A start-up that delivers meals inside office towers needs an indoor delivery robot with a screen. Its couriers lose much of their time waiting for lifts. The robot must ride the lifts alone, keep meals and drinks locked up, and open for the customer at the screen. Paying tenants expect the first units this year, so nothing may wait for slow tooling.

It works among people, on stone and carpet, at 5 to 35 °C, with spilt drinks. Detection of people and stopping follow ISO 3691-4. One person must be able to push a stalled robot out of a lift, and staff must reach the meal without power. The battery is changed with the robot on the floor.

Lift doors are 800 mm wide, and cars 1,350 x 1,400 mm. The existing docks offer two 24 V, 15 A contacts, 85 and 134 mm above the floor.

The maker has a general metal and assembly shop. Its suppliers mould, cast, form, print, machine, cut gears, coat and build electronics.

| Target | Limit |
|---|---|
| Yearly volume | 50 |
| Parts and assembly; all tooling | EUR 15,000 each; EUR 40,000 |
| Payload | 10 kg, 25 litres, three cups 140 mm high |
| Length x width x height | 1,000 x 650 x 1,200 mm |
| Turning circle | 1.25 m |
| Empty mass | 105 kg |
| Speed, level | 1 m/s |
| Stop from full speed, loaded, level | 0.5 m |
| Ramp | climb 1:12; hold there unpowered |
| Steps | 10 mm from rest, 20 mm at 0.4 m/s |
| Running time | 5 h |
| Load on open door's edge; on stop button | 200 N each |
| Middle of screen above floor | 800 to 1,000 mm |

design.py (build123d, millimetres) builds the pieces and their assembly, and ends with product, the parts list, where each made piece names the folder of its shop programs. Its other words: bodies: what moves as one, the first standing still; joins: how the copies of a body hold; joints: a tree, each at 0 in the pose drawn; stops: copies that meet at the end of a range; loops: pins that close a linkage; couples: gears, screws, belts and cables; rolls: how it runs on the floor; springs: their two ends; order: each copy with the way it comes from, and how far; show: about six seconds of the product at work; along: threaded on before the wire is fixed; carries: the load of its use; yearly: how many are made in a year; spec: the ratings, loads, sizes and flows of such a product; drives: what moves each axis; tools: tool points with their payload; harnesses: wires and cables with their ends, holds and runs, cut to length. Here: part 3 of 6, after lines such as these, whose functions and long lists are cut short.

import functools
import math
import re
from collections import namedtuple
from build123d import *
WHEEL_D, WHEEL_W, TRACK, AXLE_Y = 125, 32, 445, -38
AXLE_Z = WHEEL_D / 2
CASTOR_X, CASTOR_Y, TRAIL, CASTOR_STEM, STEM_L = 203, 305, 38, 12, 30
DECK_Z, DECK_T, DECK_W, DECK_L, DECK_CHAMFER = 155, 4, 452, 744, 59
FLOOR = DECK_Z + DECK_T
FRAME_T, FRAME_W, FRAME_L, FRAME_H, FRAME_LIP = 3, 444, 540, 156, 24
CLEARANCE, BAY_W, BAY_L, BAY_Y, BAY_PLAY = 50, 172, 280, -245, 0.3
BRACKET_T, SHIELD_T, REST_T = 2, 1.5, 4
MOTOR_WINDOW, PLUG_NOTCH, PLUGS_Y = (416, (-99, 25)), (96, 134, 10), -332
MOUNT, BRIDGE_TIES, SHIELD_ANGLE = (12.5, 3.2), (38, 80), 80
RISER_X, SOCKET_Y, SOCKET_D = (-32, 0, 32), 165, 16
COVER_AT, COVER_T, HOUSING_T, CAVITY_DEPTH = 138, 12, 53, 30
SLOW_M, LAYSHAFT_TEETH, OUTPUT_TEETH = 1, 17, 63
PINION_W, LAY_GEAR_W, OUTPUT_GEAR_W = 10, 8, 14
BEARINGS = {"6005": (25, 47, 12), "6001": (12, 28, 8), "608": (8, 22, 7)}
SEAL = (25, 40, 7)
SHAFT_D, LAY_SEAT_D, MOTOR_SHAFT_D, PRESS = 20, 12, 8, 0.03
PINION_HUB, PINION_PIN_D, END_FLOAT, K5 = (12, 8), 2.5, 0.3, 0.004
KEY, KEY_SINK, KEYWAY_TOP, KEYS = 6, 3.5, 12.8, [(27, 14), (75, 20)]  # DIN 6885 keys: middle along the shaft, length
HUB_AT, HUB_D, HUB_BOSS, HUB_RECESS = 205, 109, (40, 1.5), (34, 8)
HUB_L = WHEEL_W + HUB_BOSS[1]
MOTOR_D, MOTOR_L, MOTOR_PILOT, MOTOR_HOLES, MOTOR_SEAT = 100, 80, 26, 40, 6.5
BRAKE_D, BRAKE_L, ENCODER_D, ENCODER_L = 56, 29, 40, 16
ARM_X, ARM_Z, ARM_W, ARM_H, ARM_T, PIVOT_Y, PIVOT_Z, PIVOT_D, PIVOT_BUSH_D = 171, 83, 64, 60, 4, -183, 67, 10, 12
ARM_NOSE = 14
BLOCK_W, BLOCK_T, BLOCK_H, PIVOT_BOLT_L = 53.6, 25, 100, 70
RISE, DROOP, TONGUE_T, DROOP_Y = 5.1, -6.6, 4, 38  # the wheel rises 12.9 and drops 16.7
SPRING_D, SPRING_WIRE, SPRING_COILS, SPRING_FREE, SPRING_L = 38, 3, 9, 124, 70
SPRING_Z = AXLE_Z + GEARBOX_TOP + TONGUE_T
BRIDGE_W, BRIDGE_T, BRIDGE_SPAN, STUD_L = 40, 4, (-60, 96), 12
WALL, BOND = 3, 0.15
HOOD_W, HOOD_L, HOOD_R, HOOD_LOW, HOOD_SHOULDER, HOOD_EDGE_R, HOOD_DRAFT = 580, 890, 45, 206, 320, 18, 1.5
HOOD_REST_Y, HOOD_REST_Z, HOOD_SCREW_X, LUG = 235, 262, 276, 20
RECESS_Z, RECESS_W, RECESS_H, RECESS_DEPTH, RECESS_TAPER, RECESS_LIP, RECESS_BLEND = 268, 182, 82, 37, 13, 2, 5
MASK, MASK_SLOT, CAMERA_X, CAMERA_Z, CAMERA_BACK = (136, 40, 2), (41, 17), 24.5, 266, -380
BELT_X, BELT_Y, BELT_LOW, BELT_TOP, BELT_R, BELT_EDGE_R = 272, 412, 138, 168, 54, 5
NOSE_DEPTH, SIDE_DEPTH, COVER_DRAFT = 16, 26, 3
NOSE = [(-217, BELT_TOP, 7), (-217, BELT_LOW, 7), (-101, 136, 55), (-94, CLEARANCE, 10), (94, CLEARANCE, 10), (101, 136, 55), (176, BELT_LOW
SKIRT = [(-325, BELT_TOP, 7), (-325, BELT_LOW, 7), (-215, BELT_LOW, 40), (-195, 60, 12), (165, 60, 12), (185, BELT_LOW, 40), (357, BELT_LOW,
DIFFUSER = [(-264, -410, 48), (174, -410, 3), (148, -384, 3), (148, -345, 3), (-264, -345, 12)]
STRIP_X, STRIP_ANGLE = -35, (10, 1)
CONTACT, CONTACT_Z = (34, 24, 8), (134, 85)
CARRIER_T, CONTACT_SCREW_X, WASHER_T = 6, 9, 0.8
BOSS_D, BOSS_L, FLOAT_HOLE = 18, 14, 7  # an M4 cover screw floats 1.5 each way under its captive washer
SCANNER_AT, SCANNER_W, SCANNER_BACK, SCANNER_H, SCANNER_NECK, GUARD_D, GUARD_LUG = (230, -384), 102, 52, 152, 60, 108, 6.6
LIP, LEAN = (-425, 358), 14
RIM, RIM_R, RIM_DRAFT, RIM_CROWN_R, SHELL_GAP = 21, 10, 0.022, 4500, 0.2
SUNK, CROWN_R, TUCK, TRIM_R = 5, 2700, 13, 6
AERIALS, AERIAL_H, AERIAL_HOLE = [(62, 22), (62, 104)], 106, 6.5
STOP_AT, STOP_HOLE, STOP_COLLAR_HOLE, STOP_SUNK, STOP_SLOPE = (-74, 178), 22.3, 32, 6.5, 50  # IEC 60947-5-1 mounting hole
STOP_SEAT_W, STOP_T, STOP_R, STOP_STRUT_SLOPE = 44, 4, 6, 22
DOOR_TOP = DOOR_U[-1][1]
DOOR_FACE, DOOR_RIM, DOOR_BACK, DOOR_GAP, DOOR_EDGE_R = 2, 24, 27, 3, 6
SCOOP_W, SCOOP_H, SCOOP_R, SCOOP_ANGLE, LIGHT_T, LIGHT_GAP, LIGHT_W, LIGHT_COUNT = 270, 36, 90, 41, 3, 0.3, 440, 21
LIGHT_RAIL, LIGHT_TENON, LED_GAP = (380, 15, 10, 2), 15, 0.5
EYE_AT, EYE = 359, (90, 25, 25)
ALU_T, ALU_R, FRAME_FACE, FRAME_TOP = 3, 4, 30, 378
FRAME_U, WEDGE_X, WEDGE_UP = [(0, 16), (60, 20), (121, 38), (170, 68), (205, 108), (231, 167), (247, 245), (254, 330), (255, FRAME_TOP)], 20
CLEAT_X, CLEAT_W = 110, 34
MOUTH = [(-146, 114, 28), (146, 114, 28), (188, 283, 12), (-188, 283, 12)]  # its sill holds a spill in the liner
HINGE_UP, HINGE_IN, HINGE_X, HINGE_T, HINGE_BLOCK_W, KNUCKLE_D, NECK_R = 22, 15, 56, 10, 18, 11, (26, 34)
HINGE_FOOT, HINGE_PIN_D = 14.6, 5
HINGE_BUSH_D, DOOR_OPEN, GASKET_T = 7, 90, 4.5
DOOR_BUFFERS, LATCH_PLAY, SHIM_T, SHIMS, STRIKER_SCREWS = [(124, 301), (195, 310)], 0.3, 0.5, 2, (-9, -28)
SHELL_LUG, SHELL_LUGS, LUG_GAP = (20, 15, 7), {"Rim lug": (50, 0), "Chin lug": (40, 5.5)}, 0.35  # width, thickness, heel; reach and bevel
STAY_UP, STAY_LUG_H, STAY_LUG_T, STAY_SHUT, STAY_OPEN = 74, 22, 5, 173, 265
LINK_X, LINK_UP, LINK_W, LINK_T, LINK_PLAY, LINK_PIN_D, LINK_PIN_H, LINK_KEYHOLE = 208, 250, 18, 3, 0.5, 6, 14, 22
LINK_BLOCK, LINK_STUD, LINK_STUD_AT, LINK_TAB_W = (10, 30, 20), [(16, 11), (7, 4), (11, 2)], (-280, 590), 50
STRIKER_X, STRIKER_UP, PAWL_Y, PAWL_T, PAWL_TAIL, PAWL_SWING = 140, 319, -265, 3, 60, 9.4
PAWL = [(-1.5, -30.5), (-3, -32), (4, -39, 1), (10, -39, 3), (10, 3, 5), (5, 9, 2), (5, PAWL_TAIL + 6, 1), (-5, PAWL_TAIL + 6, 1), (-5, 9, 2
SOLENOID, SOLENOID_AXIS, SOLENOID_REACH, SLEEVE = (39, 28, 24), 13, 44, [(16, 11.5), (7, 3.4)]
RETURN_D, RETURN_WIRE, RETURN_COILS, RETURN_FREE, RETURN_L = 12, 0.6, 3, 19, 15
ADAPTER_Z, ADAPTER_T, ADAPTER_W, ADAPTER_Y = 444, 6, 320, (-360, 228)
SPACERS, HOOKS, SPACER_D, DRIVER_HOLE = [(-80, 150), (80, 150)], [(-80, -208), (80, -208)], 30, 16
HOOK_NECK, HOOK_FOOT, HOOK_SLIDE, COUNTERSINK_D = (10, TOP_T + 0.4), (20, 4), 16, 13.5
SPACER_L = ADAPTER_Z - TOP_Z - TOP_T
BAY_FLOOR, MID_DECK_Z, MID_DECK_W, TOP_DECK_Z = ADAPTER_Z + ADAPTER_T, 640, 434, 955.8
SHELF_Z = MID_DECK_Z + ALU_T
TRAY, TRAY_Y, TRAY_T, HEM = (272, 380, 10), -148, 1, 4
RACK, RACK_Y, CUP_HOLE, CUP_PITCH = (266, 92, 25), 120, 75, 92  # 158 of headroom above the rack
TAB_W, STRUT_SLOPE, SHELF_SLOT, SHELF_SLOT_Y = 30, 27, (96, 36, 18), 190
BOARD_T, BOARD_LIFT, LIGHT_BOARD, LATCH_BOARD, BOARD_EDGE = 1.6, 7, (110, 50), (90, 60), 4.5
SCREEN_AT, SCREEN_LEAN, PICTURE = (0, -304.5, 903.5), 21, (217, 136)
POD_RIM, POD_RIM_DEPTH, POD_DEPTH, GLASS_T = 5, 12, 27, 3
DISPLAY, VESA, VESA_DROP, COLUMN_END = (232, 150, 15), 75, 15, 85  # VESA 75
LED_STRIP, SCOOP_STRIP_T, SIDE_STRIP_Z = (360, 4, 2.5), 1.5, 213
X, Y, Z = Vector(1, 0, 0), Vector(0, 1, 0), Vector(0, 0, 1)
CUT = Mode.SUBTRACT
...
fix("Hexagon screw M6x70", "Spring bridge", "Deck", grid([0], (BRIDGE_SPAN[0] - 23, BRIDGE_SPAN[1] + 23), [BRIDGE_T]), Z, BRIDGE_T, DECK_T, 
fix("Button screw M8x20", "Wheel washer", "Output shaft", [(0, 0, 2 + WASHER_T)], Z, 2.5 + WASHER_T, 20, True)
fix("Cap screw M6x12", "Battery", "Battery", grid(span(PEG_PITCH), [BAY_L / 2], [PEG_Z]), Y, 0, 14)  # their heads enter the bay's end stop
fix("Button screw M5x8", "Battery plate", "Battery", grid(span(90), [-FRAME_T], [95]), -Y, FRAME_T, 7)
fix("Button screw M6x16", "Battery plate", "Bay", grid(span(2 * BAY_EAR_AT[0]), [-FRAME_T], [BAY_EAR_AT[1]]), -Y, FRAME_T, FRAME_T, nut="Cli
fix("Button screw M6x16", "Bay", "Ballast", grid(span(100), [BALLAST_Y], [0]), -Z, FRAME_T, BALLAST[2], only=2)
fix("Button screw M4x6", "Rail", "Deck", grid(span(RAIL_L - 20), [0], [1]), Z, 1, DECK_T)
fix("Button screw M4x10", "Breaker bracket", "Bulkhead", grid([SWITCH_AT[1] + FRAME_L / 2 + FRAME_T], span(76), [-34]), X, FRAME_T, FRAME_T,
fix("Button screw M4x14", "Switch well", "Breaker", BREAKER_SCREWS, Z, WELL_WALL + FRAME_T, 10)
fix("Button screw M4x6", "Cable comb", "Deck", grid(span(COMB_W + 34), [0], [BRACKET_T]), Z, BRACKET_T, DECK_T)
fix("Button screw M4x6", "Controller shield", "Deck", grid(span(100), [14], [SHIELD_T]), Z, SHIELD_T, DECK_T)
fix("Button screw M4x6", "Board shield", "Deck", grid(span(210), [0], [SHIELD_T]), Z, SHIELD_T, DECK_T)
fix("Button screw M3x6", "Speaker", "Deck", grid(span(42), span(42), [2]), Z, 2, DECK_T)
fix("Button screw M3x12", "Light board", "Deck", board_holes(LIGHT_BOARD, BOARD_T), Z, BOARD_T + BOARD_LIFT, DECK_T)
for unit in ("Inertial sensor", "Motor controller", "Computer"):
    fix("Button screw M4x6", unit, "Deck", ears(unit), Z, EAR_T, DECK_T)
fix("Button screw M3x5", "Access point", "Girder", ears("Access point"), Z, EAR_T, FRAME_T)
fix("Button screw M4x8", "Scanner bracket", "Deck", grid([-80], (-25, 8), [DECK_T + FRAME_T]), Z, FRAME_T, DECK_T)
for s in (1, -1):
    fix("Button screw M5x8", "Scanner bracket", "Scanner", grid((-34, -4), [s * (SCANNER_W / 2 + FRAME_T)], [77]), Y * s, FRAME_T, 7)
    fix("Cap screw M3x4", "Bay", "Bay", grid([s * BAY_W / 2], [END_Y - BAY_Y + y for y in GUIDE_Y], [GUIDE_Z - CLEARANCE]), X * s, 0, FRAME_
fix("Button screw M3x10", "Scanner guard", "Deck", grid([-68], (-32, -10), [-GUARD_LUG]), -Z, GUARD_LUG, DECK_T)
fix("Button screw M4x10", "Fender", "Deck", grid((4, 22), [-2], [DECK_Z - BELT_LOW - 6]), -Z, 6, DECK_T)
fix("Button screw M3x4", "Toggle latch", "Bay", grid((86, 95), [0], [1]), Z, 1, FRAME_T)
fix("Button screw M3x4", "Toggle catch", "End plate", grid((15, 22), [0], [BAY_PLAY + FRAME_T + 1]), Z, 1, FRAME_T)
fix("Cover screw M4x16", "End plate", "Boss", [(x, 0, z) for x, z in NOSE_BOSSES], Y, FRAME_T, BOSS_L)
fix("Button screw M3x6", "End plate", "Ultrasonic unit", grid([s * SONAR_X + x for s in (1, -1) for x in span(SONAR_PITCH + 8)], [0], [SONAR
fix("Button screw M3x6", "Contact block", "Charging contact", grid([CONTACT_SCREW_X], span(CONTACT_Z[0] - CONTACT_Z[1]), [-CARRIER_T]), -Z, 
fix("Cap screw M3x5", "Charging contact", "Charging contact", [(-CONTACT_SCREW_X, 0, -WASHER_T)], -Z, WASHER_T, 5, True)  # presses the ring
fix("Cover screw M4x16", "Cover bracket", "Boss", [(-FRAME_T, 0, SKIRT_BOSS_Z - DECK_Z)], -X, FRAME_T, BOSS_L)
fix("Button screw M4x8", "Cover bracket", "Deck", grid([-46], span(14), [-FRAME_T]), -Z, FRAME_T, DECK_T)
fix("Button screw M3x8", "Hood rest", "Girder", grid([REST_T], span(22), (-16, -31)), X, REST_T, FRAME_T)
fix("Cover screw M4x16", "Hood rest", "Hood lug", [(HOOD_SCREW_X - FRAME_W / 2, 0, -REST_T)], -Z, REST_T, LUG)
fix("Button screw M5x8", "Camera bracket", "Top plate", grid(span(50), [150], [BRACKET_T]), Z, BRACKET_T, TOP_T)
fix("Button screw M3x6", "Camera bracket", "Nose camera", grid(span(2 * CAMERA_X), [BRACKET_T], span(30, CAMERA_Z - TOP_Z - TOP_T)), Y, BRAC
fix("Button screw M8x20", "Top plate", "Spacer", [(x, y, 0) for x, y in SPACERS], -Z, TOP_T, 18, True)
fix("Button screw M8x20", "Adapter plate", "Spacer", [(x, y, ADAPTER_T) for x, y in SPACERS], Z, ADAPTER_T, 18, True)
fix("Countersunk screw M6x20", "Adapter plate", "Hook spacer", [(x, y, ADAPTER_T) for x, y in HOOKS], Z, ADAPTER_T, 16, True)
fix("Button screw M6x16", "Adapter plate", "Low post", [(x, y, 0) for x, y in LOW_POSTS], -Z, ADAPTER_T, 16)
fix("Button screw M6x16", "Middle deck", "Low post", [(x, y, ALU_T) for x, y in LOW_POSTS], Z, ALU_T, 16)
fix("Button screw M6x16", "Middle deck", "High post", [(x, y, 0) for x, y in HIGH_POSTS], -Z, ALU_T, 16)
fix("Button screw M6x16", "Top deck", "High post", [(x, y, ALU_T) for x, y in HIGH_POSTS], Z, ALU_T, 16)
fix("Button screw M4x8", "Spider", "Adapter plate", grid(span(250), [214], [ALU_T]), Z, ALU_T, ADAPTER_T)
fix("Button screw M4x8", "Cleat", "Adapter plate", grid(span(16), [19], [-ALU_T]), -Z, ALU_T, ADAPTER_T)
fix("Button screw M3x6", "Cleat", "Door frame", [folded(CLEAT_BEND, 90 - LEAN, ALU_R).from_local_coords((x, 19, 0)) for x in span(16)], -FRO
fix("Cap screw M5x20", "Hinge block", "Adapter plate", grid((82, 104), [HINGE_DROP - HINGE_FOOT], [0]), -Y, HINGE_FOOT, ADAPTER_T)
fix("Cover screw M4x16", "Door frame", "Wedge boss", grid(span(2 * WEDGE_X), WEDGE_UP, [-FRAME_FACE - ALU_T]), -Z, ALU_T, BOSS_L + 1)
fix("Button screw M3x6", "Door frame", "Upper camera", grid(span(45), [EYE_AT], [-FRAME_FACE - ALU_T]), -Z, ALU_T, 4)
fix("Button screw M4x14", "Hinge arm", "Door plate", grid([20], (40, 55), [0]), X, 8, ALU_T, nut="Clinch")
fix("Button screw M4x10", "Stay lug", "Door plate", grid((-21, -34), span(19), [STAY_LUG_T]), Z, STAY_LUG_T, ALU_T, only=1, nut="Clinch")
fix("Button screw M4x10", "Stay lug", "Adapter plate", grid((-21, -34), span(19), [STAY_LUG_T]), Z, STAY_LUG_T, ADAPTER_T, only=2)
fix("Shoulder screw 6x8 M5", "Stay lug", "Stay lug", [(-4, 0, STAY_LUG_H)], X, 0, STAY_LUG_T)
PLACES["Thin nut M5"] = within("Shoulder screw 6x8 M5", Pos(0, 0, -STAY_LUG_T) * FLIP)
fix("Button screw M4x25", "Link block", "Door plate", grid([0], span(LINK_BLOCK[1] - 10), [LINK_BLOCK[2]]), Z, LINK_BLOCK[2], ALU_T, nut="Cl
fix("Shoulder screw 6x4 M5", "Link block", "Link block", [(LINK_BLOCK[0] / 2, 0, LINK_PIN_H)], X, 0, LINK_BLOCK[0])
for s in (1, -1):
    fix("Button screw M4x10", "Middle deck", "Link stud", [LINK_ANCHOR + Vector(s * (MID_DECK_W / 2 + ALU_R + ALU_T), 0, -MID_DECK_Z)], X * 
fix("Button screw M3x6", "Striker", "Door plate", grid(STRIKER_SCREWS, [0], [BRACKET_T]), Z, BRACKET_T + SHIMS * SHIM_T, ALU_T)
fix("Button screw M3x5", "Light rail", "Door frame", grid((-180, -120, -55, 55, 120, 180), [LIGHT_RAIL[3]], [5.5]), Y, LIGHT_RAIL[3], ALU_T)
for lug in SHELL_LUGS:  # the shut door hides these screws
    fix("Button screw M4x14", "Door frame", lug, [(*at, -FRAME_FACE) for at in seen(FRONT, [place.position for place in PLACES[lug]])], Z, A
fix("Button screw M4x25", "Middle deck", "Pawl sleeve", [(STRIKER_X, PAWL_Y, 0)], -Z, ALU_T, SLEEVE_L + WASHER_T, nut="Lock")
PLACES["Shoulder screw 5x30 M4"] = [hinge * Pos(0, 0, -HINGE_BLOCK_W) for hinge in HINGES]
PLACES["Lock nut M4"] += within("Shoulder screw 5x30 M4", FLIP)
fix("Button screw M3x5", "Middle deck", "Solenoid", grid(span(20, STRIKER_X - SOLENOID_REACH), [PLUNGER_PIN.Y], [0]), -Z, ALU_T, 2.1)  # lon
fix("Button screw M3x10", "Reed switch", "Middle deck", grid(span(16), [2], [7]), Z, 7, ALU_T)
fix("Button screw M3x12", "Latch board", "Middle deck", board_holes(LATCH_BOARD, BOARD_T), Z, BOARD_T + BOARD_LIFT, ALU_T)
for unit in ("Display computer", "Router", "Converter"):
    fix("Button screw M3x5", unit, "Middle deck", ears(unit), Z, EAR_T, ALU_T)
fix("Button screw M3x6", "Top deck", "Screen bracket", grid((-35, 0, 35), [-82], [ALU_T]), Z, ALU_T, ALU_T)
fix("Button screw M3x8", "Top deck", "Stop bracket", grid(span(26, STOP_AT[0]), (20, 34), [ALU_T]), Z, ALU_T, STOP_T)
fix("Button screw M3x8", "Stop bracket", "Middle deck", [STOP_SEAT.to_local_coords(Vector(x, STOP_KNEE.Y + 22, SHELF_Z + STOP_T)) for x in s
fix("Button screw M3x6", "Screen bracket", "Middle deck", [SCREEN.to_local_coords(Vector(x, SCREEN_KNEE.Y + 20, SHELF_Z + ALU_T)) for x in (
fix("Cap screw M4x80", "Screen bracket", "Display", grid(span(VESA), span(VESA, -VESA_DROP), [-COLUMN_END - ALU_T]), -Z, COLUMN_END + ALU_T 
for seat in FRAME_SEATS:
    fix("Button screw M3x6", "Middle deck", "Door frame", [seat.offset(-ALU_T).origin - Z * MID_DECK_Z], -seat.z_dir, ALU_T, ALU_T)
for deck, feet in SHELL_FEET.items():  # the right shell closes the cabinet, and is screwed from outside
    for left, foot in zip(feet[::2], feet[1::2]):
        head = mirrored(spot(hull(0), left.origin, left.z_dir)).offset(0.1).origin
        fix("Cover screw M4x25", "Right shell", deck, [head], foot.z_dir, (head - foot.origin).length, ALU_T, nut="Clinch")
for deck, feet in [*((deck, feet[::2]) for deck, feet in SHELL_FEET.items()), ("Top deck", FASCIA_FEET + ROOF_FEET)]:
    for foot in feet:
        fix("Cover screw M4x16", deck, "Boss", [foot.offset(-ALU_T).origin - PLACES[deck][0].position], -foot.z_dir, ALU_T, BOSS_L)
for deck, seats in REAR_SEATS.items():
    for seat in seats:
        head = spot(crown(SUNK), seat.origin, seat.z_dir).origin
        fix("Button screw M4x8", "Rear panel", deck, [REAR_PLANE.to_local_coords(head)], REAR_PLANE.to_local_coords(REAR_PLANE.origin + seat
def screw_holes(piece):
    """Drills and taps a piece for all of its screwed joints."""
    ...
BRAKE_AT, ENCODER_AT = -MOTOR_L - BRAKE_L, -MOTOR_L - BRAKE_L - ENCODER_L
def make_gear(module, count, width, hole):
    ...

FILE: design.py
def make_output_gear():
    with BuildPart() as gear:
        add(make_gear(SLOW_M, OUTPUT_TEETH, OUTPUT_GEAR_W, SHAFT_D))
        block((0, KEYWAY_TOP), span(KEY), (0, OUTPUT_GEAR_W), mode=CUT)
    return gear.part


def make_wheel_hub():
    (boss, lift), (recess, deep), rim, hole = HUB_BOSS, HUB_RECESS, HUB_D / 2, SHAFT_D / 2
    with BuildPart() as hub:
        turned((hole + 0.5, 0), (boss / 2, 0), (boss / 2, lift), (rim, lift), (rim, HUB_L), (recess / 2, HUB_L), (recess / 2, HUB_L - deep), (hole, HUB_L - deep), (hole, 0.5))
        block((0, KEYWAY_TOP), span(KEY), (0, HUB_L), mode=CUT)
    return hub.part


def make_tread():
    with BuildPart() as tread:
        turned((HUB_D / 2, HUB_BOSS[1]), (WHEEL_D / 2, HUB_BOSS[1], 4), (WHEEL_D / 2, HUB_L, 4), (HUB_D / 2, HUB_L))
    return tread.part


def make_drive_arm():
    """A U of flat bar. Its pivot lies low and far ahead of the axle, so that braking takes little load off the wheel."""
    half, lift = ARM_W / 2 - 2 * ARM_T, ARM_Z - PIVOT_Z
    with BuildPart() as arm:
        block((-half, half), (ARM_WEB - ARM_T, ARM_WEB), span(ARM_H, lift))
        for s in (1, -1):
            flange(edge((s * half, ARM_WEB - ARM_T, lift), X * s, -Y), ARM_H, ARM_T, ARM_WEB - 2 * ARM_T + ARM_NOSE, corner=0)
        bore(PIVOT_BUSH_D, span(ARM_W), plane=Plane.YZ)
        screw_holes("Drive arm")
    return arm.part


def make_pivot_block():
    with BuildPart() as pivot:
        block(span(BLOCK_W), span(BLOCK_T), (-BLOCK_H, 0))
        bore(PIVOT_D, span(BLOCK_W), [(0, PIVOT_Z - DECK_Z)], Plane.YZ)
        screw_holes("Pivot block")
    return pivot.part


def make_stop_tongue():
    with BuildPart() as tongue:
        block(span(42), (-38, DROOP_Y - AXLE_Y), (0, TONGUE_T), 8)
        screw_holes("Stop tongue")
    return tongue.part


def make_spring_bridge():
    with BuildPart() as bridge:
        hat(Y, BRIDGE_SPAN, BRIDGE_W, SPRING_Z + SPRING_L + BRIDGE_T - FLOOR, BRIDGE_T, 20)
        for x, y, _ in grid(span(BRIDGE_W - 14), BRIDGE_TIES, [0]):
            block(span(5, x), span(8, y), (0, FRAME_H), 1, CUT)
        screw_holes("Spring bridge")
    return bridge.part


def make_tube(outer, inner, length):
    with BuildPart() as tube:
        barrel(outer, (0, length))
        bore(inner, (0, length))
    return tube.part


def make_drive_spring():
    return make_tube(SPRING_D, SPRING_D - 2 * SPRING_WIRE, SPRING_L)


# ---------------------------------------------------------------- covers of the base


def make_hood():
    with BuildPart() as hood:
        add(hood_body(0))
        add(hood_body(WALL, HOOD_LOW - 6), mode=CUT)
        for plane, opening, reach in hood_trims():
            pad(opening, reach, plane, CUT)
    return hood.part


LUG_END = HOOD_W / 2 - WALL - BOND - HOOD_SCREW_X - (HOOD_REST_Z + LUG / 2 - HOOD_LOW) * math.tan(math.radians(HOOD_DRAFT))


def make_hood_lug():
    lean = LUG / 2 * math.tan(math.radians(HOOD_DRAFT))
    with BuildPart() as lug:
        pad(outline((-LUG / 2, -LUG / 2), (LUG_END + lean, -LUG / 2), (LUG_END - lean, LUG / 2), (-LUG / 2, LUG / 2)), span(2 * LUG), Plane.XZ)
        screw_holes("Hood lug")
    return lug.part


def mask_slots(levels):
    for x in span(2 * CAMERA_X):
        pad(oblong(span(MASK_SLOT[0], x), span(MASK_SLOT[1], CAMERA_Z - RECESS_Z), MASK_SLOT[1] / 2), levels, mode=CUT)


def make_camera_bezel():
    def funnel(inset, depth, mode):
        with BuildSketch(mode=Mode.PRIVATE) as mouth:
            SlotOverall(RECESS_W - 2 * inset, RECESS_H - 2 * inset)
        with BuildSketch(Plane.XY.offset(-depth), mode=Mode.PRIVATE) as floor:
            SlotOverall(RECESS_W - 2 * (inset + RECESS_TAPER), RECESS_H - 2 * (inset + RECESS_TAPER))
        loft([mouth.sketch.face(), floor.sketch.face()], mode=mode)

    with BuildPart() as bezel:
        funnel(RECESS_LIP, RECESS_DEPTH + 2, Mode.ADD)
        block(span(RECESS_W), span(RECESS_H), (-WALL - 2.5, 0), RECESS_H / 2)
        block(span(RECESS_W + 16), span(RECESS_H + 8, -3), (-WALL - 2.5, -WALL - BOND), RECESS_H / 2 + 4)
        funnel(RECESS_LIP + 2.2, RECESS_DEPTH, CUT)
        fillet(bezel.faces().sort_by(Axis.Z)[-1].inner_wires()[0].edges(), RECESS_BLEND)
        mask_slots((-RECESS_DEPTH - 2, -RECESS_DEPTH))
    return bezel.part


def make_camera_mask():
    with BuildPart() as mask:
        block(span(MASK[0]), span(MASK[1], 1), (0, MASK[2]), MASK[1] / 2)
        mask_slots((0, MASK[2]))
    return mask.part


def make_belt_cover(corners, depth, windows=()):
    with BuildPart() as cover:
        add(tray_body(corners, depth, 0))
        add(tray_body(corners, depth, WALL, 4), mode=CUT)
        for opening in windows:
            pad(opening, (depth - WALL - 1, depth), mode=CUT)
    return cover.part


def make_nose():
    return make_belt_cover(NOSE, NOSE_DEPTH, belt_windows(True))


def make_tail():
    return make_belt_cover(NOSE, NOSE_DEPTH, belt_windows(False))


def make_side_cover():
    return make_belt_cover(SKIRT, SIDE_DEPTH)


def make_fender():
    high, seat, inner = BELT_TOP - BELT_LOW, DECK_Z - BELT_LOW, BELT_R - WALL
    with BuildPart() as fender:
        revolve(Plane.XZ * outline((17, high - WALL), (inner, high - WALL, 2), (inner, 0), (BELT_R, 0, 2), (BELT_R, high, BELT_EDGE_R), (17, high)), Axis.Z)
        barrel(2 * inner + 1, (seat - 6, seat))
        block((-BELT_R, 0), (-BELT_R, 0), (0, high), mode=Mode.INTERSECT)
        block((-14, 30), (-20, 8), (seat - 6, seat), 4)
        screw_holes("Fender")
    return fender.part


def make_scanner_guard():
    r = GUARD_D / 2
    with BuildPart() as guard:
        turned((0, -13), (r, -13, 7), (r, 8, 2), (r - 5, 8, 2), (r - 5, -9, 3), (0, -9))
        pad(oblong((-76, -40), (-39, -3), 4) - Face(Wire.make_circle(r - 3)), (-GUARD_LUG, 0))
        screw_holes("Scanner guard")
    return guard.part

def make_diffuser():
    """Edge-lighting acrylic: the strip shines into its rear edge, and its top and front edge glow."""
    with BuildPart() as diffuser:
        pad(outline(*DIFFUSER), (0, WALL))
    return diffuser.part


def make_strip_angle():
    leg, t = STRIP_ANGLE
    with BuildPart() as angle:
        pad(outline((0, 0), (leg, 0), (leg, t), (t, t), (t, leg), (0, leg)), span(LED_STRIP[0]), Plane.YZ)
    return angle.part


def make_contact_block():
    with BuildPart() as carrier:
        block(span(46), span(84), (-CARRIER_T, 0), 4)
        for y in span(CONTACT_Z[0] - CONTACT_Z[1]):
            block(span(CONTACT[0] + 0.6), span(CONTACT[1] + 0.6, y), (WALL + 1 - CONTACT[2], 0), 3, CUT)
            block((-30, 6 - CONTACT_SCREW_X), span(12, y), (-CARRIER_T, 0), 3, CUT)
        screw_holes("Contact block")
    return carrier.part


def make_charging_contact():
    with BuildPart() as contact:
        block(span(CONTACT[0]), span(CONTACT[1]), (0, CONTACT[2]), 3)
        screw_holes("Charging contact")
    return contact.part


def make_boss():
    with BuildPart() as boss:
        barrel(BOSS_D, (0, BOSS_L))
        screw_holes("Boss")
    return boss.part


def make_hollow_boss():
    return make_tube(BOSS_D, FLOAT_HOLE, BOSS_L)


# ---------------------------------------------------------------- cabinet frame


def make_spacer():
    with BuildPart() as spacer:
        turned((0, 0), *stepped([(SPACER_D, SPACER_L)], 1), (0, SPACER_L))
        screw_holes("Spacer")
    return spacer.part


def make_hook_spacer():
    with BuildPart() as spacer:
        turned((0, 0), (SPACER_D / 2, 0), *stepped([(SPACER_D, SPACER_L)], 1)[2:], (0, SPACER_L))
        barrel(HOOK_NECK[0], (-HOOK_NECK[1], 0))
        turned(*[(r, z - HOOK_NECK[1] - HOOK_FOOT[1]) for r, z in [(0, 0), *stepped([HOOK_FOOT], 1)[:2], (HOOK_FOOT[0] / 2, HOOK_FOOT[1]), (0, HOOK_FOOT[1])]])
        screw_holes("Hook spacer")
    return spacer.part


def make_adapter_plate():
    with BuildPart() as plate:
        block(span(ADAPTER_W), ADAPTER_Y, (0, ADAPTER_T), 12)
        block(span(112), span(84, SOCKET_Y - 14), (0, ADAPTER_T), 15, CUT)
        block(span(200), (-140, 10), (0, ADAPTER_T), 30, CUT)
        screw_holes("Adapter plate")
        with Locations(*[(x, y, ADAPTER_T) for x, y in HOOKS]):
            CounterSinkHole(CLEAR[6] / 2, COUNTERSINK_D / 2, ADAPTER_T, 90)
    return plate.part


def post_section():
    """20 x 20 profile with four 6 mm slots."""
    side = [(10, -10), (10, -3), (8, -3), (8, -5.5), (7, -5.5), (4.2, -2.7), (4.2, 2.7), (7, 5.5), (8, 5.5), (8, 3), (10, 3)]
    return [(c * x - s * y, s * x + c * y) for c, s in ((1, 0), (0, 1), (-1, 0), (0, -1)) for x, y in side]


POST_CORE, POST_L = 5, {"Low post": MID_DECK_Z - BAY_FLOOR, "High post": TOP_DECK_Z - SHELF_Z}


def make_post(name):
    with BuildPart() as post:
        pad(outline(*post_section()), (0, POST_L[name]))
        bore(POST_CORE, (0, POST_L[name]))
        screw_holes(name)
    return post.part


def tabs(seats, level, arm):
    """Arms of a level sheet, each folded to lie against a seat."""
    for seat in seats:
        at, normal = seat.origin - Z * level, seat.z_dir
        out, toward = Vector(normal.X, normal.Y).normalized(), Z * math.copysign(1, at.Z)
        inside = Vector(at.X, at.Y, ALU_T if at.Z > 0 else 0)
        start = inside + out * (((at - inside - toward * ALU_R).dot(normal) - ALU_R - ALU_T) / out.dot(normal))
        bend, angle = edge(start, out, toward), normal.get_angle(-toward)
        pad(oblong(span(TAB_W), (-arm, 0)), (-ALU_T, 0), bend)
        flange(bend, TAB_W, ALU_T, folded(bend, angle, ALU_R).to_local_coords(at).Y + 10, angle, ALU_R, 5)


def make_spider():
    with BuildPart() as spider:
        block(span(300), (202, 226), (0, ALU_T), 4)
        tabs(SHELL_FEET["Spider"], BAY_FLOOR, 32)
        tabs(REAR_SEATS["Spider"], BAY_FLOOR, 20)
        screw_holes("Spider")
    return spider.part


def make_middle_deck():
    half, front = MID_DECK_W / 2, LINK_ANCHOR.Y - LINK_TAB_W / 2
    side = [(half, front), (half, -40), (208, 135, 20), (150, 222, 10)]
    with BuildPart() as deck:
        pad(outline(*side, *[(-x, *rest) for x, *rest in side[::-1]]), (0, ALU_T))
        tabs(SHELL_FEET["Middle deck"] + REAR_SEATS["Middle deck"] + FRAME_SEATS, MID_DECK_Z, 55)
        for s in (1, -1):
            flange(edge((s * half, LINK_ANCHOR.Y, 0), X * s, -Z), LINK_TAB_W, ALU_T, MID_DECK_Z - LINK_ANCHOR.Z + 8, radius=ALU_R, corner=12)
        block(span(SHELF_SLOT[0]), span(SHELF_SLOT[1], SHELF_SLOT_Y), (0, ALU_T), SHELF_SLOT[2], CUT)
        bore(DRIVER_HOLE, (0, ALU_T), SPACERS)
        screw_holes("Middle deck")
    return deck.part


def make_top_deck():
    with BuildPart() as deck:
        block(span(290), (-95, 42), (0, ALU_T), 4)
        tabs(SHELL_FEET["Top deck"], TOP_DECK_Z, 100)
        tabs(FASCIA_FEET + ROOF_FEET[:2], TOP_DECK_Z, 40)
        bore(22, (0, ALU_T), AERIALS[:1])
        screw_holes("Top deck")
    return deck.part


def make_stop_bracket():
    """Takes a blow on the stop button into the middle and top decks."""
    w, slope, leg = STOP_SEAT_W, math.radians(STOP_STRUT_SLOPE), STOP_KNEE.Z - SHELF_Z - STOP_T - STOP_R
    head, turn = edge((0, -w / 2, -STOP_T), -Y, -Z), STOP_SLOPE - STOP_STRUT_SLOPE
    rise = TOP_DECK_Z - STOP_T - STOP_R * (1 - math.cos(slope)) - STOP_SEAT.from_local_coords(folded(head, turn, STOP_R).origin).Z
    with BuildPart() as bracket:
        block(span(w), span(w), (-STOP_T, 0))
        strut = flange(head, w, STOP_T, rise / math.sin(slope), turn, STOP_R, 0)
        flange(onward(strut, rise / math.sin(slope)), w, STOP_T, 42, STOP_STRUT_SLOPE, STOP_R)
        upright = flange(STOP_BEND, w, STOP_T, leg, 90 - STOP_SLOPE, STOP_R, 0)
        flange(onward(upright, leg, STOP_T), w, STOP_T, 20, radius=STOP_R)
        bore(STOP_HOLE, (-STOP_T, 0))
        screw_holes("Stop bracket")
    return bracket.part


def make_cleat():
    with BuildPart() as cleat:
        pad(outline((-CLEAT_W / 2, 0), (CLEAT_W / 2, 0), (CLEAT_W / 2, 28, 3), (-CLEAT_W / 2, 28, 3)), (-ALU_T, 0))
        flange(CLEAT_BEND, CLEAT_W, ALU_T, 28, 90 - LEAN, ALU_R)
        screw_holes("Cleat")
    return cleat.part


def make_door_frame():
    through = (-FRAME_FACE - ALU_T, -FRAME_FACE)
    with BuildPart() as frame:
        pad(flowing(both(FRAME_U), radius=8), through)
        pad(outline(*MOUTH), through, mode=CUT)
        for s in (1, -1):
            block(span(HINGE_T + 2.4, s * (HINGE_X + 1.2 + HINGE_T / 2)), (0, 89), through, 2, CUT)
            block(span(HINGE_BLOCK_W + 8, s * (HINGE_X + 3 - HINGE_BLOCK_W / 2)), (0, 44), through, 2, CUT)
            block(span(22, s * (LINK_X - 3)), (LINK_UP - 46, LINK_UP + 18), through, 2, CUT)
            block(span(LIGHT_TENON + 3, s * (LIGHT_W - LIGHT_TENON) / 2), span(LIGHT_T + 0.4, LIGHT_UP), through, 1, CUT)
        block((-45, 11), (52, 94), through, 3, CUT)
        block((STRIKER_X - 5, STRIKER_X + 37), (STRIKER_UP - 11, STRIKER_UP + 12), through, 2, CUT)
        bore(18, through, [(0, EYE_AT)])
        bore(8, through, LIGHT_LEADS)
        screw_holes("Door frame")
    return frame.part


WEDGE_ANGLE = round(math.degrees(math.atan(WEDGE_X / CROWN_R)), 1)


def make_wedge_boss():
    with BuildPart() as boss:
        barrel(BOSS_D, (0, 2 * BOSS_L))
        split(bisect_by=Plane(Location((0, 0, BOSS_L), (0, WEDGE_ANGLE, 0))), keep=Keep.BOTTOM)
        screw_holes("Wedge boss")
    return boss.part


def make_shell_lug(name):
    """Solvent-welded into a side shell, and screwed to the back of the door frame."""
    (width, thick, heel), (reach, bevel) = SHELL_LUG, SHELL_LUGS[name]
    lean = thick / 2 * math.tan(math.radians(bevel))
    with BuildPart() as lug:
        pad(outline((-heel, -thick / 2), (reach - lean, -thick / 2), (reach + lean, thick / 2), (-heel, thick / 2)), span(width), Plane.XZ)
        screw_holes(name)
    return lug.part


def make_liner():
    """A tub without holes, bonded to the adapter plate."""
    # a silicone bead closes its 0.5 gaps to the door frame and the middle deck; the bead is left out
    with BuildPart() as liner:
        add(liner_body(0))
        add(liner_body(WALL, 6), mode=CUT)
        split(bisect_by=LINER_FRONT, keep=Keep.BOTTOM)
    return liner.part


def make_spill_tray():
    """Its four lips are hemmed outward."""
    # the four corners are welded shut with the cup shelf and dressed; they are drawn open
    width, length, lip = TRAY
    with BuildPart() as tray:
        block(span(width), span(length), (0, TRAY_T))
        for out, across, along in ((X, width, length), (-X, width, length), (Y, length, width), (-Y, length, width)):
            wall = flange(edge(out * across / 2 + Z * TRAY_T, out, Z), along, TRAY_T, lip, corner=0)
            hem(onward(wall, lip, TRAY_T), along)
    return tray.part


def make_cup_shelf():
    """Both ends are hemmed under, and each hole takes a silicone edge trim."""
    width, length, height = RACK
    with BuildPart() as shelf:
        hat(Y, span(length), width, height, TRAY_T, 16)
        for s in (1, -1):
            hem(edge((s * width / 2, 0, height - TRAY_T), X * s, -Z), length - 2 * TRAY_T)
        bore(CUP_HOLE, (height - TRAY_T, height), CUPS)
    return shelf.part


def make_screen_bracket():
    leg, through = SCREEN_KNEE.Z - SHELF_Z - ALU_T - ALU_R, (-COLUMN_END - ALU_T, -COLUMN_END)
    head, slope = edge((0, 31, through[0]), Y, -Z), math.radians(STRUT_SLOPE)
    with BuildPart() as bracket:
        pad(outline((-50, SCREEN_BEND.origin.Y), (50, SCREEN_BEND.origin.Y), (50, head.origin.Y), (-50, head.origin.Y)), through)
        rise = TOP_DECK_Z - ALU_T - ALU_R * (1 - math.cos(slope)) - SCREEN.from_local_coords(folded(head, 90 - SCREEN_LEAN - STRUT_SLOPE, ALU_R).origin).Z
        strut = flange(head, 100, ALU_T, rise / math.sin(slope), 90 - SCREEN_LEAN - STRUT_SLOPE, ALU_R, 0)
        flange(onward(strut, rise / math.sin(slope)), 100, ALU_T, 42, STRUT_SLOPE, ALU_R)
        upright = flange(SCREEN_BEND, 100, ALU_T, leg, SCREEN_LEAN, ALU_R, 0)
        flange(onward(upright, leg), 100, ALU_T, 26, radius=ALU_R)
        bore(26, through, [(0, -VESA_DROP)])
        screw_holes("Screen bracket")
    return bracket.part


# ---------------------------------------------------------------- cabinet skin


@functools.cache
def make_left_shell():
    with BuildPart() as shell:
        add(shell_body(0))
        split(bisect_by=Plane.YZ.offset(SHELL_GAP))
        add(shell_body(WALL), mode=CUT)
        for plane, opening, reach in shell_trims():
            pad(opening, reach, plane, CUT)
    return shell.part


def make_right_shell():
    with BuildPart() as shell:
        mirror(make_left_shell(), Plane.YZ)
        screw_holes("Right shell")
    return shell.part


def crowned(plane, depth, trims):
    """A sheet of the crowned profile in a plane's coordinates, trimmed to its outline and windows."""
    pad(trims[0], (-130, 150))
    add(crown(depth).moved(plane.location.inverse()), mode=Mode.INTERSECT)
    add(crown(depth + WALL).moved(plane.location.inverse()), mode=CUT)
    for opening in trims[1:]:
        pad(opening, (-130, 150), mode=CUT)


def make_fascia():
    with BuildPart() as fascia:
        crowned(FASCIA_PLANE, SUNK, fascia_trims())
    return fascia.part


def make_upper_panel():
    with BuildPart() as panel:
        crowned(FASCIA_PLANE, SUNK - WALL - BOND, upper_panel_trims())
    return panel.part


ROOF_HOLES = [(Plane(ROOF_PLANE.location.inverse() * place), d) for places, d in ((PLACES["Aerial base"], AERIAL_HOLE), ([STOP_SEAT.offset(STOP_SUNK).location], STOP_COLLAR_HOLE)) for place in places]


def make_roof():
    with BuildPart() as roof:
        crowned(ROOF_PLANE, SUNK, roof_trims())
        for plane, d in ROOF_HOLES:
            bore(d, (-6, 2), plane=plane)
    return roof.part


def make_rear_panel():
    with BuildPart() as panel:
        crowned(REAR_PLANE, SUNK, rear_panel_trims())
        screw_holes("Rear panel")
    return panel.part


def make_screen_rim():
    with BuildPart() as rim:
        pad(pod_outline(0), (-POD_RIM_DEPTH, 1))
        fillet(rim.edges().group_by(Axis.Z)[-1], 3)
        pad(pod_outline(POD_RIM), (-GLASS_T, 1), mode=CUT)
        pad(pod_outline(POD_RIM + 4), (-POD_RIM_DEPTH, 0), mode=CUT)
    return rim.part


def make_screen_glass():
    with BuildPart() as glass:
        pad(pod_outline(POD_RIM + 0.4), (-GLASS_T, 0))
        block(span(PICTURE[0] + 0.6), span(PICTURE[1] + 0.6), (-GLASS_T, 0), 1.5, CUT)
    return glass.part


def make_screen_back():
    columns, neck = seen(Plane.XY, grid(span(VESA), span(VESA, -VESA_DROP), [0])), oblong(span(132), span(124, -VESA_DROP), 20)
    with BuildPart() as back:
        pad(neck, (-100, 1 - POD_DEPTH))
        pad(grown(neck, -2.5), (-100, 0), mode=CUT)
        add(crown(DOOR_FACE - 1).moved(SCREEN.location.inverse()), mode=CUT)
        loft([Pos(0, 0, -POD_RIM_DEPTH) * pod_outline(1), Pos(0, 0, -POD_DEPTH) * pod_outline(16)])
        loft([Pos(0, 0, -POD_RIM_DEPTH) * pod_outline(7), Pos(0, 0, 2.5 - POD_DEPTH) * pod_outline(18)], mode=CUT)
        barrel(12, (-COLUMN_END, -DISPLAY[2]), columns)
        bore(CLEAR[4], (-COLUMN_END, 0), columns)
        bore(30, (-POD_DEPTH, 0), [(0, -VESA_DROP)])
    return back.part


# ---------------------------------------------------------------- door


def make_door_skin():
    with BuildPart() as skin:
        add(door_body(0, -BOND))
        add(door_body(WALL, 4), mode=CUT)
        pad(scoop(0, 10), (-DOOR_BACK, 0), mode=CUT)
    return skin.part


def make_door_plate():
    with BuildPart() as plate:
        pad(door_outline(0), (-DOOR_BACK, -DOOR_RIM))
        bore(LIGHT_T, (-DOOR_BACK, -DOOR_RIM), LIGHT_POINTS)
        screw_holes("Door plate")
    return plate.part


RIB_R, RIB_TOP = SCOOP_R - LIGHT_GAP - LIGHT_T, DOOR_TOP - SCOOP_H + LIGHT_GAP + LIGHT_T
RIB_FLAT, RIB_LEG = scoop(0).edges().sort_by(Axis.Y)[0].length, 16.5


def make_grip_light():
    """A clear rib round the finger scoop. The strip on the frame shines into its rear edge through the door plate's row of holes."""
    with BuildPart() as rib:
        block(span(RIB_FLAT), (RIB_TOP - LIGHT_T, RIB_TOP), (-DOOR_RIM, 0))
        for s in (1, -1):
            flange(edge((s * RIB_FLAT / 2, RIB_TOP, -DOOR_RIM / 2), X * s, Y), DOOR_RIM, LIGHT_T, RIB_LEG, SCOOP_ANGLE, RIB_R, 0)
        add(crown(DOOR_FACE).moved(FRONT.location.inverse()), mode=Mode.INTERSECT)
    return rib.part


def make_door_grip():
    with BuildPart() as grip:
        pad(scoop(2 * LIGHT_INSET, -0.5), (-DOOR_RIM, 0))
        add(crown(DOOR_FACE + 0.5).moved(FRONT.location.inverse()), mode=Mode.INTERSECT)
        pad(scoop(2 * LIGHT_INSET + 2, -3), (2 - DOOR_RIM, 0), mode=CUT)
    return grip.part


def make_light_line():
    """Bonded under the light rail. A tenon at each end sits in the door frame, and its shoulder keeps the edge off the LEDs."""
    half, back, bay = LIGHT_W / 2, FRAME_FACE - LED_STRIP[2] - LED_GAP, LED_STRIP[0] / 2 + 2
    end, tip = DOOR_FACE + 1 + half**2 / (2 * CROWN_R), FRAME_FACE + ALU_T - 0.3
    side = [(half, end), (half, tip), (half - LIGHT_TENON, tip), (half - LIGHT_TENON, FRAME_FACE), (bay, FRAME_FACE), (bay, back)]
    with BuildPart() as guide:
        with BuildSketch():
            with BuildLine():
                ThreePointArc((-half, end), (0, DOOR_FACE + 1), (half, end))
                Polyline(*side, *[(-x, y) for x, y in side[::-1]])
            make_face()
        extrude(amount=LIGHT_T)
    return guide.part


def make_light_rail():
    length, ledge, back, t = LIGHT_RAIL
    with BuildPart() as rail:
        pad(outline((0, 0), (ledge, 0), (ledge, t), (t, t), (t, back), (0, back)), span(length), Plane.YZ)
        screw_holes("Light rail")
    return rail.part


def make_gasket():
    """Soft open-cell polyurethane, 4 kPa at its squeeze of a third; a harder foam would bind the pawl."""
    with BuildPart() as gasket:
        pad(grown(outline(*MOUTH), 9), (-FRAME_FACE, GASKET_T - FRAME_FACE))
        pad(grown(outline(*MOUTH), 3), (-FRAME_FACE, 0), mode=CUT)
    return gasket.part


def hinge_block_outline():
    """Hangs from the adapter plate: x runs rearward from the pin, y up."""
    r, foot = KNUCKLE_D / 2, HINGE_DROP - HINGE_FOOT
    return outline((-r, -4.6, 5), (28, -12, 8), (70, foot, 6.5), (112, foot, 2), (112, HINGE_DROP, 1), (50, HINGE_DROP, 1), (26, 14, 8), (-r, 4, 5))


def make_hinge_block():
    with BuildPart() as hinge:
        pad(hinge_block_outline(), span(HINGE_BLOCK_W))
        bore(HINGE_PIN_D, span(HINGE_BLOCK_W))
        screw_holes("Hinge block")
    return hinge.part


def hinge_arm_outline():
    """A gooseneck: x runs inward from the pin, y up the door."""
    door, r, (inner, outer) = DOOR_BACK - HINGE_IN, KNUCKLE_D / 2, NECK_R
    return outline((-r, -r, r), (outer, -r, 6), (outer, 17, 14), (20, 31, 4), (20, 62, 2), (door, 62, 1), (door, 25, 1), (inner, 14, 6), (inner, r - 0.5, 3.5), (-r, r - 0.5, r - 0.5))


def make_hinge_arm():
    with BuildPart() as arm:
        pad(hinge_arm_outline(), span(HINGE_T))
        bore(HINGE_BUSH_D, span(HINGE_T))
        screw_holes("Hinge arm")
    return arm.part


def make_stay_lug():
    t, top = STAY_LUG_T, STAY_LUG_H - 2 * STAY_LUG_T + 8
    with BuildPart() as lug:
        pad(outline((-42, -16, 3), (-4 - 2 * t, -16), (-4 - 2 * t, 16), (-42, 16, 3)), (0, t))
        flange(edge((-4 - 2 * t, 0, t), X, Z), 32, t, outline((-16, 0), (16, 0), (16, 3), (6, top, 5), (-6, top, 5), (-16, 3)))
        screw_holes("Stay lug")
    return lug.part


def make_check_link():
    """The end of its slot stops the open door. The stud's head passes the keyhole only while the link is off the door."""
    _, (neck, _), (head, _) = LINK_STUD
    slot = neck + LINK_PLAY
    with BuildPart() as link:
        block((-LINK_W / 2, LINK_REACH + LINK_W / 2 + 2), span(LINK_W), span(LINK_T), LINK_W / 2)
        block((LINK_KEYHOLE - slot / 2, LINK_REACH + neck / 2), span(slot), span(LINK_T), slot / 2, CUT)
        bore(head + LINK_PLAY, span(LINK_T), [(LINK_KEYHOLE, 0)])
        bore(LINK_PIN_D + 0.2, span(LINK_T))
    return link.part


def make_link_block():
    width, length, height = LINK_BLOCK
    with BuildPart() as link_block:
        block(span(width), span(length), (0, height))
        screw_holes("Link block")
    return link_block.part


def make_link_stud():
    (body, shoulder), (neck, groove), (head, thick) = LINK_STUD
    with BuildPart() as stud:
        barrel(body, (0, shoulder))
        barrel(neck, (shoulder, shoulder + groove))
        turned(*[(r, z + shoulder + groove) for r, z in [(0, 0), (head / 2, 0), *stepped([(head, thick)])[2:], (0, thick)]])
        screw_holes("Link stud")
    return stud.part


def make_striker():
    t = BRACKET_T
    with BuildPart() as striker:
        pad(outline((-34, -8, 2), (-1.5 * t, -8), (-1.5 * t, 8), (-34, 8, 2)), (0, t))
        tongue = flange(edge((-1.5 * t, 0, t), X, Z), 16, t, 26 + LATCH_PLAY, corner=2)
        pad(oblong(span(10), (11, 22 + LATCH_PLAY), 1), (-t, 0), tongue, CUT)
        screw_holes("Striker")
    return striker.part


def make_striker_shim():
    """None to four of them set the latch's play with the door on its buffers."""
    with BuildPart() as shim:
        block((-34, -3), span(16), (0, SHIM_T), 2)
        bore(CLEAR[3], (0, SHIM_T), [(x, 0) for x in STRIKER_SCREWS])
    return shim.part


def make_pawl():
    """Its tail is twice as long as its hook. Without power, it is pressed aside by hand once the rear panel is off."""
    with BuildPart() as pawl:
        pad(outline(*PAWL), span(PAWL_T))
        bore(SLEEVE[1][0] + 0.3, span(PAWL_T))
        block(span(3.3), (PAWL_TAIL - 2, 2 * PAWL_TAIL), span(PAWL_T), 1.65, CUT)
    return pawl.part

def make_pawl_sleeve():
    with BuildPart() as sleeve:
        turned((CLEAR[4] / 2, 0), (SLEEVE[0][0] / 2, 0), *stepped(SLEEVE, 0.2)[2:], (CLEAR[4] / 2, SLEEVE_L))
    return sleeve.part


def make_return_spring():
    return make_tube(RETURN_D, RETURN_D - 2 * RETURN_WIRE, RETURN_L)


def make_board(size):
    with BuildPart() as board:
        block(span(size[0]), span(size[1]), (0, BOARD_T))
        bore(3.2, (0, BOARD_T), seen(Plane.XY, board_holes(size, 0)))
    return board.part


def make_light_board():
    return make_board(LIGHT_BOARD)


def make_latch_board():
    return make_board(LATCH_BOARD)


# ---------------------------------------------------------------- bought mechanics


def hexagon(flats, levels, mode=Mode.ADD):
    pad(outline(*[tuple(Vector(flats / math.sqrt(3), 0).rotate(Axis.Z, 60 * k))[:2] for k in range(6)]), levels, mode=mode)


def make_cap_screw(d, length):
    head = {3: 5.5, 4: 7, 5: 8.5, 6: 10}[d] / 2
    with BuildPart() as screw:
        turned((0, -length), (d / 2, -length), (d / 2, 0), (head, 0), (head, 0.9 * d), (0.9 * head, d), (0, d))
        hexagon({3: 2.5, 4: 3, 5: 4, 6: 5}[d], (d / 2, d), CUT)
    return screw.part


def make_button_screw(d, length):
    head, high = {3: 5.7, 4: 7.6, 5: 9.5, 6: 10.5, 8: 14}[d] / 2, 0.55 * d
    with BuildPart() as screw:
        turned((0, -length), (d / 2, -length), (d / 2, 0), (head, 0), (head, 0.2 * high), (0.8 * head, 0.65 * high), (0.48 * head, high), (0, high))
        hexagon({3: 2, 4: 2.5, 5: 3, 6: 4, 8: 5}[d], (0.4 * high, high), CUT)
    return screw.part


def make_hexagon_screw(d, length):
    with BuildPart() as screw:
        barrel(d, (-length, 0))
        hexagon(10, (0, 4))
    return screw.part


def make_cover_screw(length):
    with BuildPart() as screw:
        add(make_button_screw(4, length).moved(Pos(0, 0, 1)))
        barrel(12, (0, 1))
    return screw.part


def make_countersunk_screw(d, length):
    with BuildPart() as screw:
        turned((0, -length), (d / 2, -length), (d / 2, -0.62 * d), (1.12 * d, 0), (0, 0))
        hexagon(2 * d / 3, (-0.4 * d, 0), CUT)
    return screw.part


def make_set_screw(d, length):
    with BuildPart() as screw:
        turned((0, -length), (0.35 * d, -length), (d / 2, 0.15 * d - length), (d / 2, 0), (0, 0))
        hexagon(d / 2, (-d / 2, 0), CUT)
    return screw.part


def make_shoulder_screw(d, length, thread):
    head, high, tip = {5: (9, 4, 8), 6: (10, 4.5, 9.5), 10: (16, 7, 13)}[d]
    with BuildPart() as screw:
        turned((0, -tip), (thread / 2, -tip), (thread / 2, 0), (d / 2 - 0.02, 0), (d / 2 - 0.02, length), (head / 2, length), (head / 2, length + high), (0, length + high))
        hexagon(d / 2, (length + high / 2, length + high), CUT)
    return screw.part


def make_lock_nut(d):
    flats, body, high = {4: (7, 3.2, 5), 6: (10, 5.2, 7), 8: (13, 6.8, 9.2), 12: (18, 10.8, 14.4)}[d]
    with BuildPart() as nut:
        hexagon(flats, (0, body))
        barrel(flats - 1.5, (body, high))
        bore(d, (0, high))
    return nut.part


def make_thin_nut():
    with BuildPart() as nut:
        hexagon(8, (0, 2.5))
        bore(5, (0, 2.5))
    return nut.part


def make_clinch_nut(d):
    hole, body, high = CLINCH[d]
    with BuildPart() as nut:
        barrel(hole, (-CLINCH_SHANK, 0))
        barrel(body, (0, high))
        bore(d, (-CLINCH_SHANK, high))
    return nut.part


def make_edging(window, t):
    opening = oblong(span(window[0]), span(window[1]), window[2])
    with BuildPart() as edging:
        pad(opening, (0, t))
        for levels in ((-1, 0), (t, t + 1)):
            pad(grown(opening, 1.5), levels)
        pad(grown(opening, -2), (-1, t + 1), mode=CUT)
    return edging.part


def make_deck_edging():
    with BuildPart() as edging:
        add(make_edging(PLUG_NOTCH, DECK_T))
        split(bisect_by=Plane.XZ, keep=Keep.BOTTOM)
    return edging.part


def make_cup_trim():
    r = CUP_HOLE / 2
    with BuildPart() as trim:
        turned((r - 1.5, -1, 1), (r + 2, -1), (r + 2, 0), (r, 0), (r, TRAY_T), (r + 2, TRAY_T), (r + 2, TRAY_T + 1), (r - 1.5, TRAY_T + 1, 1))
    return trim.part


def make_bearing_ring(size, outer):
    hole, d, width = BEARINGS[size]
    race = hole + 0.32 * (d - hole)
    with BuildPart() as bearing:
        ring(*((d, race + 0.1) if outer else (race, hole)), (0, width))
    return bearing.part


def make_lip_seal():
    shaft, outer, width = SEAL[0] / 2, SEAL[1] / 2, SEAL[2]
    with BuildPart() as seal:
        turned((outer, 0), (outer, width), (shaft + 1, width), (shaft, 2), (shaft + 1, 1), (shaft + 2.5, 1), (shaft + 2.5, width - 1.5), (outer - 1.5, width - 1.5), (outer - 1.5, 0))
    return seal.part


def make_bush(hole, d, length, collar):
    with BuildPart() as bush:
        barrel(d, (1 - length, 0))
        barrel(collar, (0, 1))
        bore(hole, (1 - length, 1))
    return bush.part


def make_key(length):
    with BuildPart() as key:
        block(span(length), span(KEY), (0, KEY), KEY / 2)
    return key.part


def make_round(d, levels):
    with BuildPart() as piece:
        barrel(d, levels)
    return piece.part


def make_buffer(foot, tip, height):
    with BuildPart() as buffer:
        turned((0, -STUD_L), (3, -STUD_L), (3, 0), (foot / 2, 0), (tip / 2, height, 2), (0, height))
    return buffer.part


def make_castor_stem():
    with BuildPart() as stem:
        turned((0, -22), (17, -22), (17, -17), (12, -17), (12, -8), (22, -8), (22, 0), (CASTOR_STEM / 2, 0), (CASTOR_STEM / 2, STEM_L), (0, STEM_L))
    return stem.part


def make_castor_fork():
    top, inside = DECK_Z - 8.05, WHEEL_W / 2 + 0.6
    with BuildPart() as fork:
        pad(outline((-25, top), (18, top), (32, 112, 30), (TRAIL + 24, 88, 30), (TRAIL + 24, AXLE_Z - 24, 23), (TRAIL - 26, AXLE_Z - 24, 23), (0, 92, 60), (-25, 122, 20)), span(2 * inside + 11), Plane.XZ)
        pad(outline((-25, -inside - 5.5, inside + 5), (80, -inside - 5.5), (80, inside + 5.5), (-25, inside + 5.5, inside + 5)), (0, top), mode=Mode.INTERSECT)
        bore(WHEEL_D + 6, (-inside, inside), [(TRAIL, AXLE_Z)], Plane.XZ)
        barrel(12, (-inside, inside), [(TRAIL, AXLE_Z)], Plane.XZ)
        bore(24.1, (top - 10, top))
        bore(34.1, (top - 14.1, top - 8.9))
    return fork.part


def make_castor_wheel():
    """A seam runs between the rim and the thread guard on each face."""
    face = [(6.04, 16.4), (44, 16.4), (45.5, 15), (45.5, 12), (47, 12), (47, 15, 0.5), (53, 15)]
    with BuildPart() as wheel:
        turned(*[(r, -z, *rest) for r, z, *rest in face], *face[::-1])
    return wheel.part


def make_castor_tyre():
    with BuildPart() as tyre:
        turned((53, -WHEEL_W / 2), (WHEEL_D / 2, -12, 9), (WHEEL_D / 2, 12, 9), (53, WHEEL_W / 2))
    return tyre.part


def make_motor_stator():
    r, shaft = MOTOR_D / 2, MOTOR_SHAFT_D / 2 + 0.03
    with BuildPart() as stator:
        turned((shaft, -MOTOR_L), (r, -MOTOR_L, 5), (r, 0, 3), (MOTOR_PILOT / 2 - 0.02, 0), (MOTOR_PILOT / 2 - 0.02, 3), (shaft, 3))
        bore(72, (10 - MOTOR_L, -10))
        barrel(14, (-r - 3, 2 - r), [(0, 14 - MOTOR_L)], Plane.XZ)
        screw_holes("Motor stator")
    return stator.part


def make_motor_rotor():
    with BuildPart() as rotor:
        barrel(MOTOR_SHAFT_D, (ENCODER_AT + 4, COVER_T + 1 + PINION_W))
        barrel(26, (10.1 - MOTOR_L, -10.1))
        barrel(70, (26 - MOTOR_L, -14))
        bore(PINION_PIN_D, span(MOTOR_SHAFT_D + 1), [(0, COVER_T + 1 - PINION_HUB[1] / 2)], Plane.YZ)
    return rotor.part


def make_brake_body():
    with BuildPart() as brake:
        ring(BRAKE_D, 15, (BRAKE_AT, -MOTOR_L), 0.6)
        bore(44, (-MOTOR_L - 5.3, -MOTOR_L))
    return brake.part


def make_brake_disc():
    with BuildPart() as disc:
        ring(40, MOTOR_SHAFT_D, (-MOTOR_L - 5.15, -MOTOR_L - 0.15))
    return disc.part


def make_encoder():
    with BuildPart() as encoder:
        barrel(ENCODER_D, (ENCODER_AT, BRAKE_AT))
        bore(23, (ENCODER_AT + 3, BRAKE_AT))
    return encoder.part


def make_encoder_magnet():
    with BuildPart() as magnet:
        ring(20, MOTOR_SHAFT_D, (ENCODER_AT + 4, ENCODER_AT + 12))
    return magnet.part


def make_toggle_latch():
    with BuildPart() as latch:
        block((48, 100), span(18), (0, 1), 3)
        pad(outline((50, 1), (80, 1), (80, 7, 3), (60, 11, 10), (50, 10, 2)), span(14), Plane.XZ)
        pad(oblong((27.5, 68), span(21), 4) - oblong((30, 65.5), span(16), 1.5), (5, 7.5))
        screw_holes("Toggle latch")
    return latch.part


def make_toggle_catch():
    seat = BAY_PLAY + FRAME_T
    with BuildPart() as catch:
        block((10, 36), span(14), (seat, seat + 1), 2)
        block((30, 33), span(10), (seat, 9.5))
        screw_holes("Toggle catch")
    return catch.part


def stay_eye(way):
    barrel(12, span(6))
    block(sorted((0, 16 * way)), span(9), span(6))
    bore(6.1, span(6))
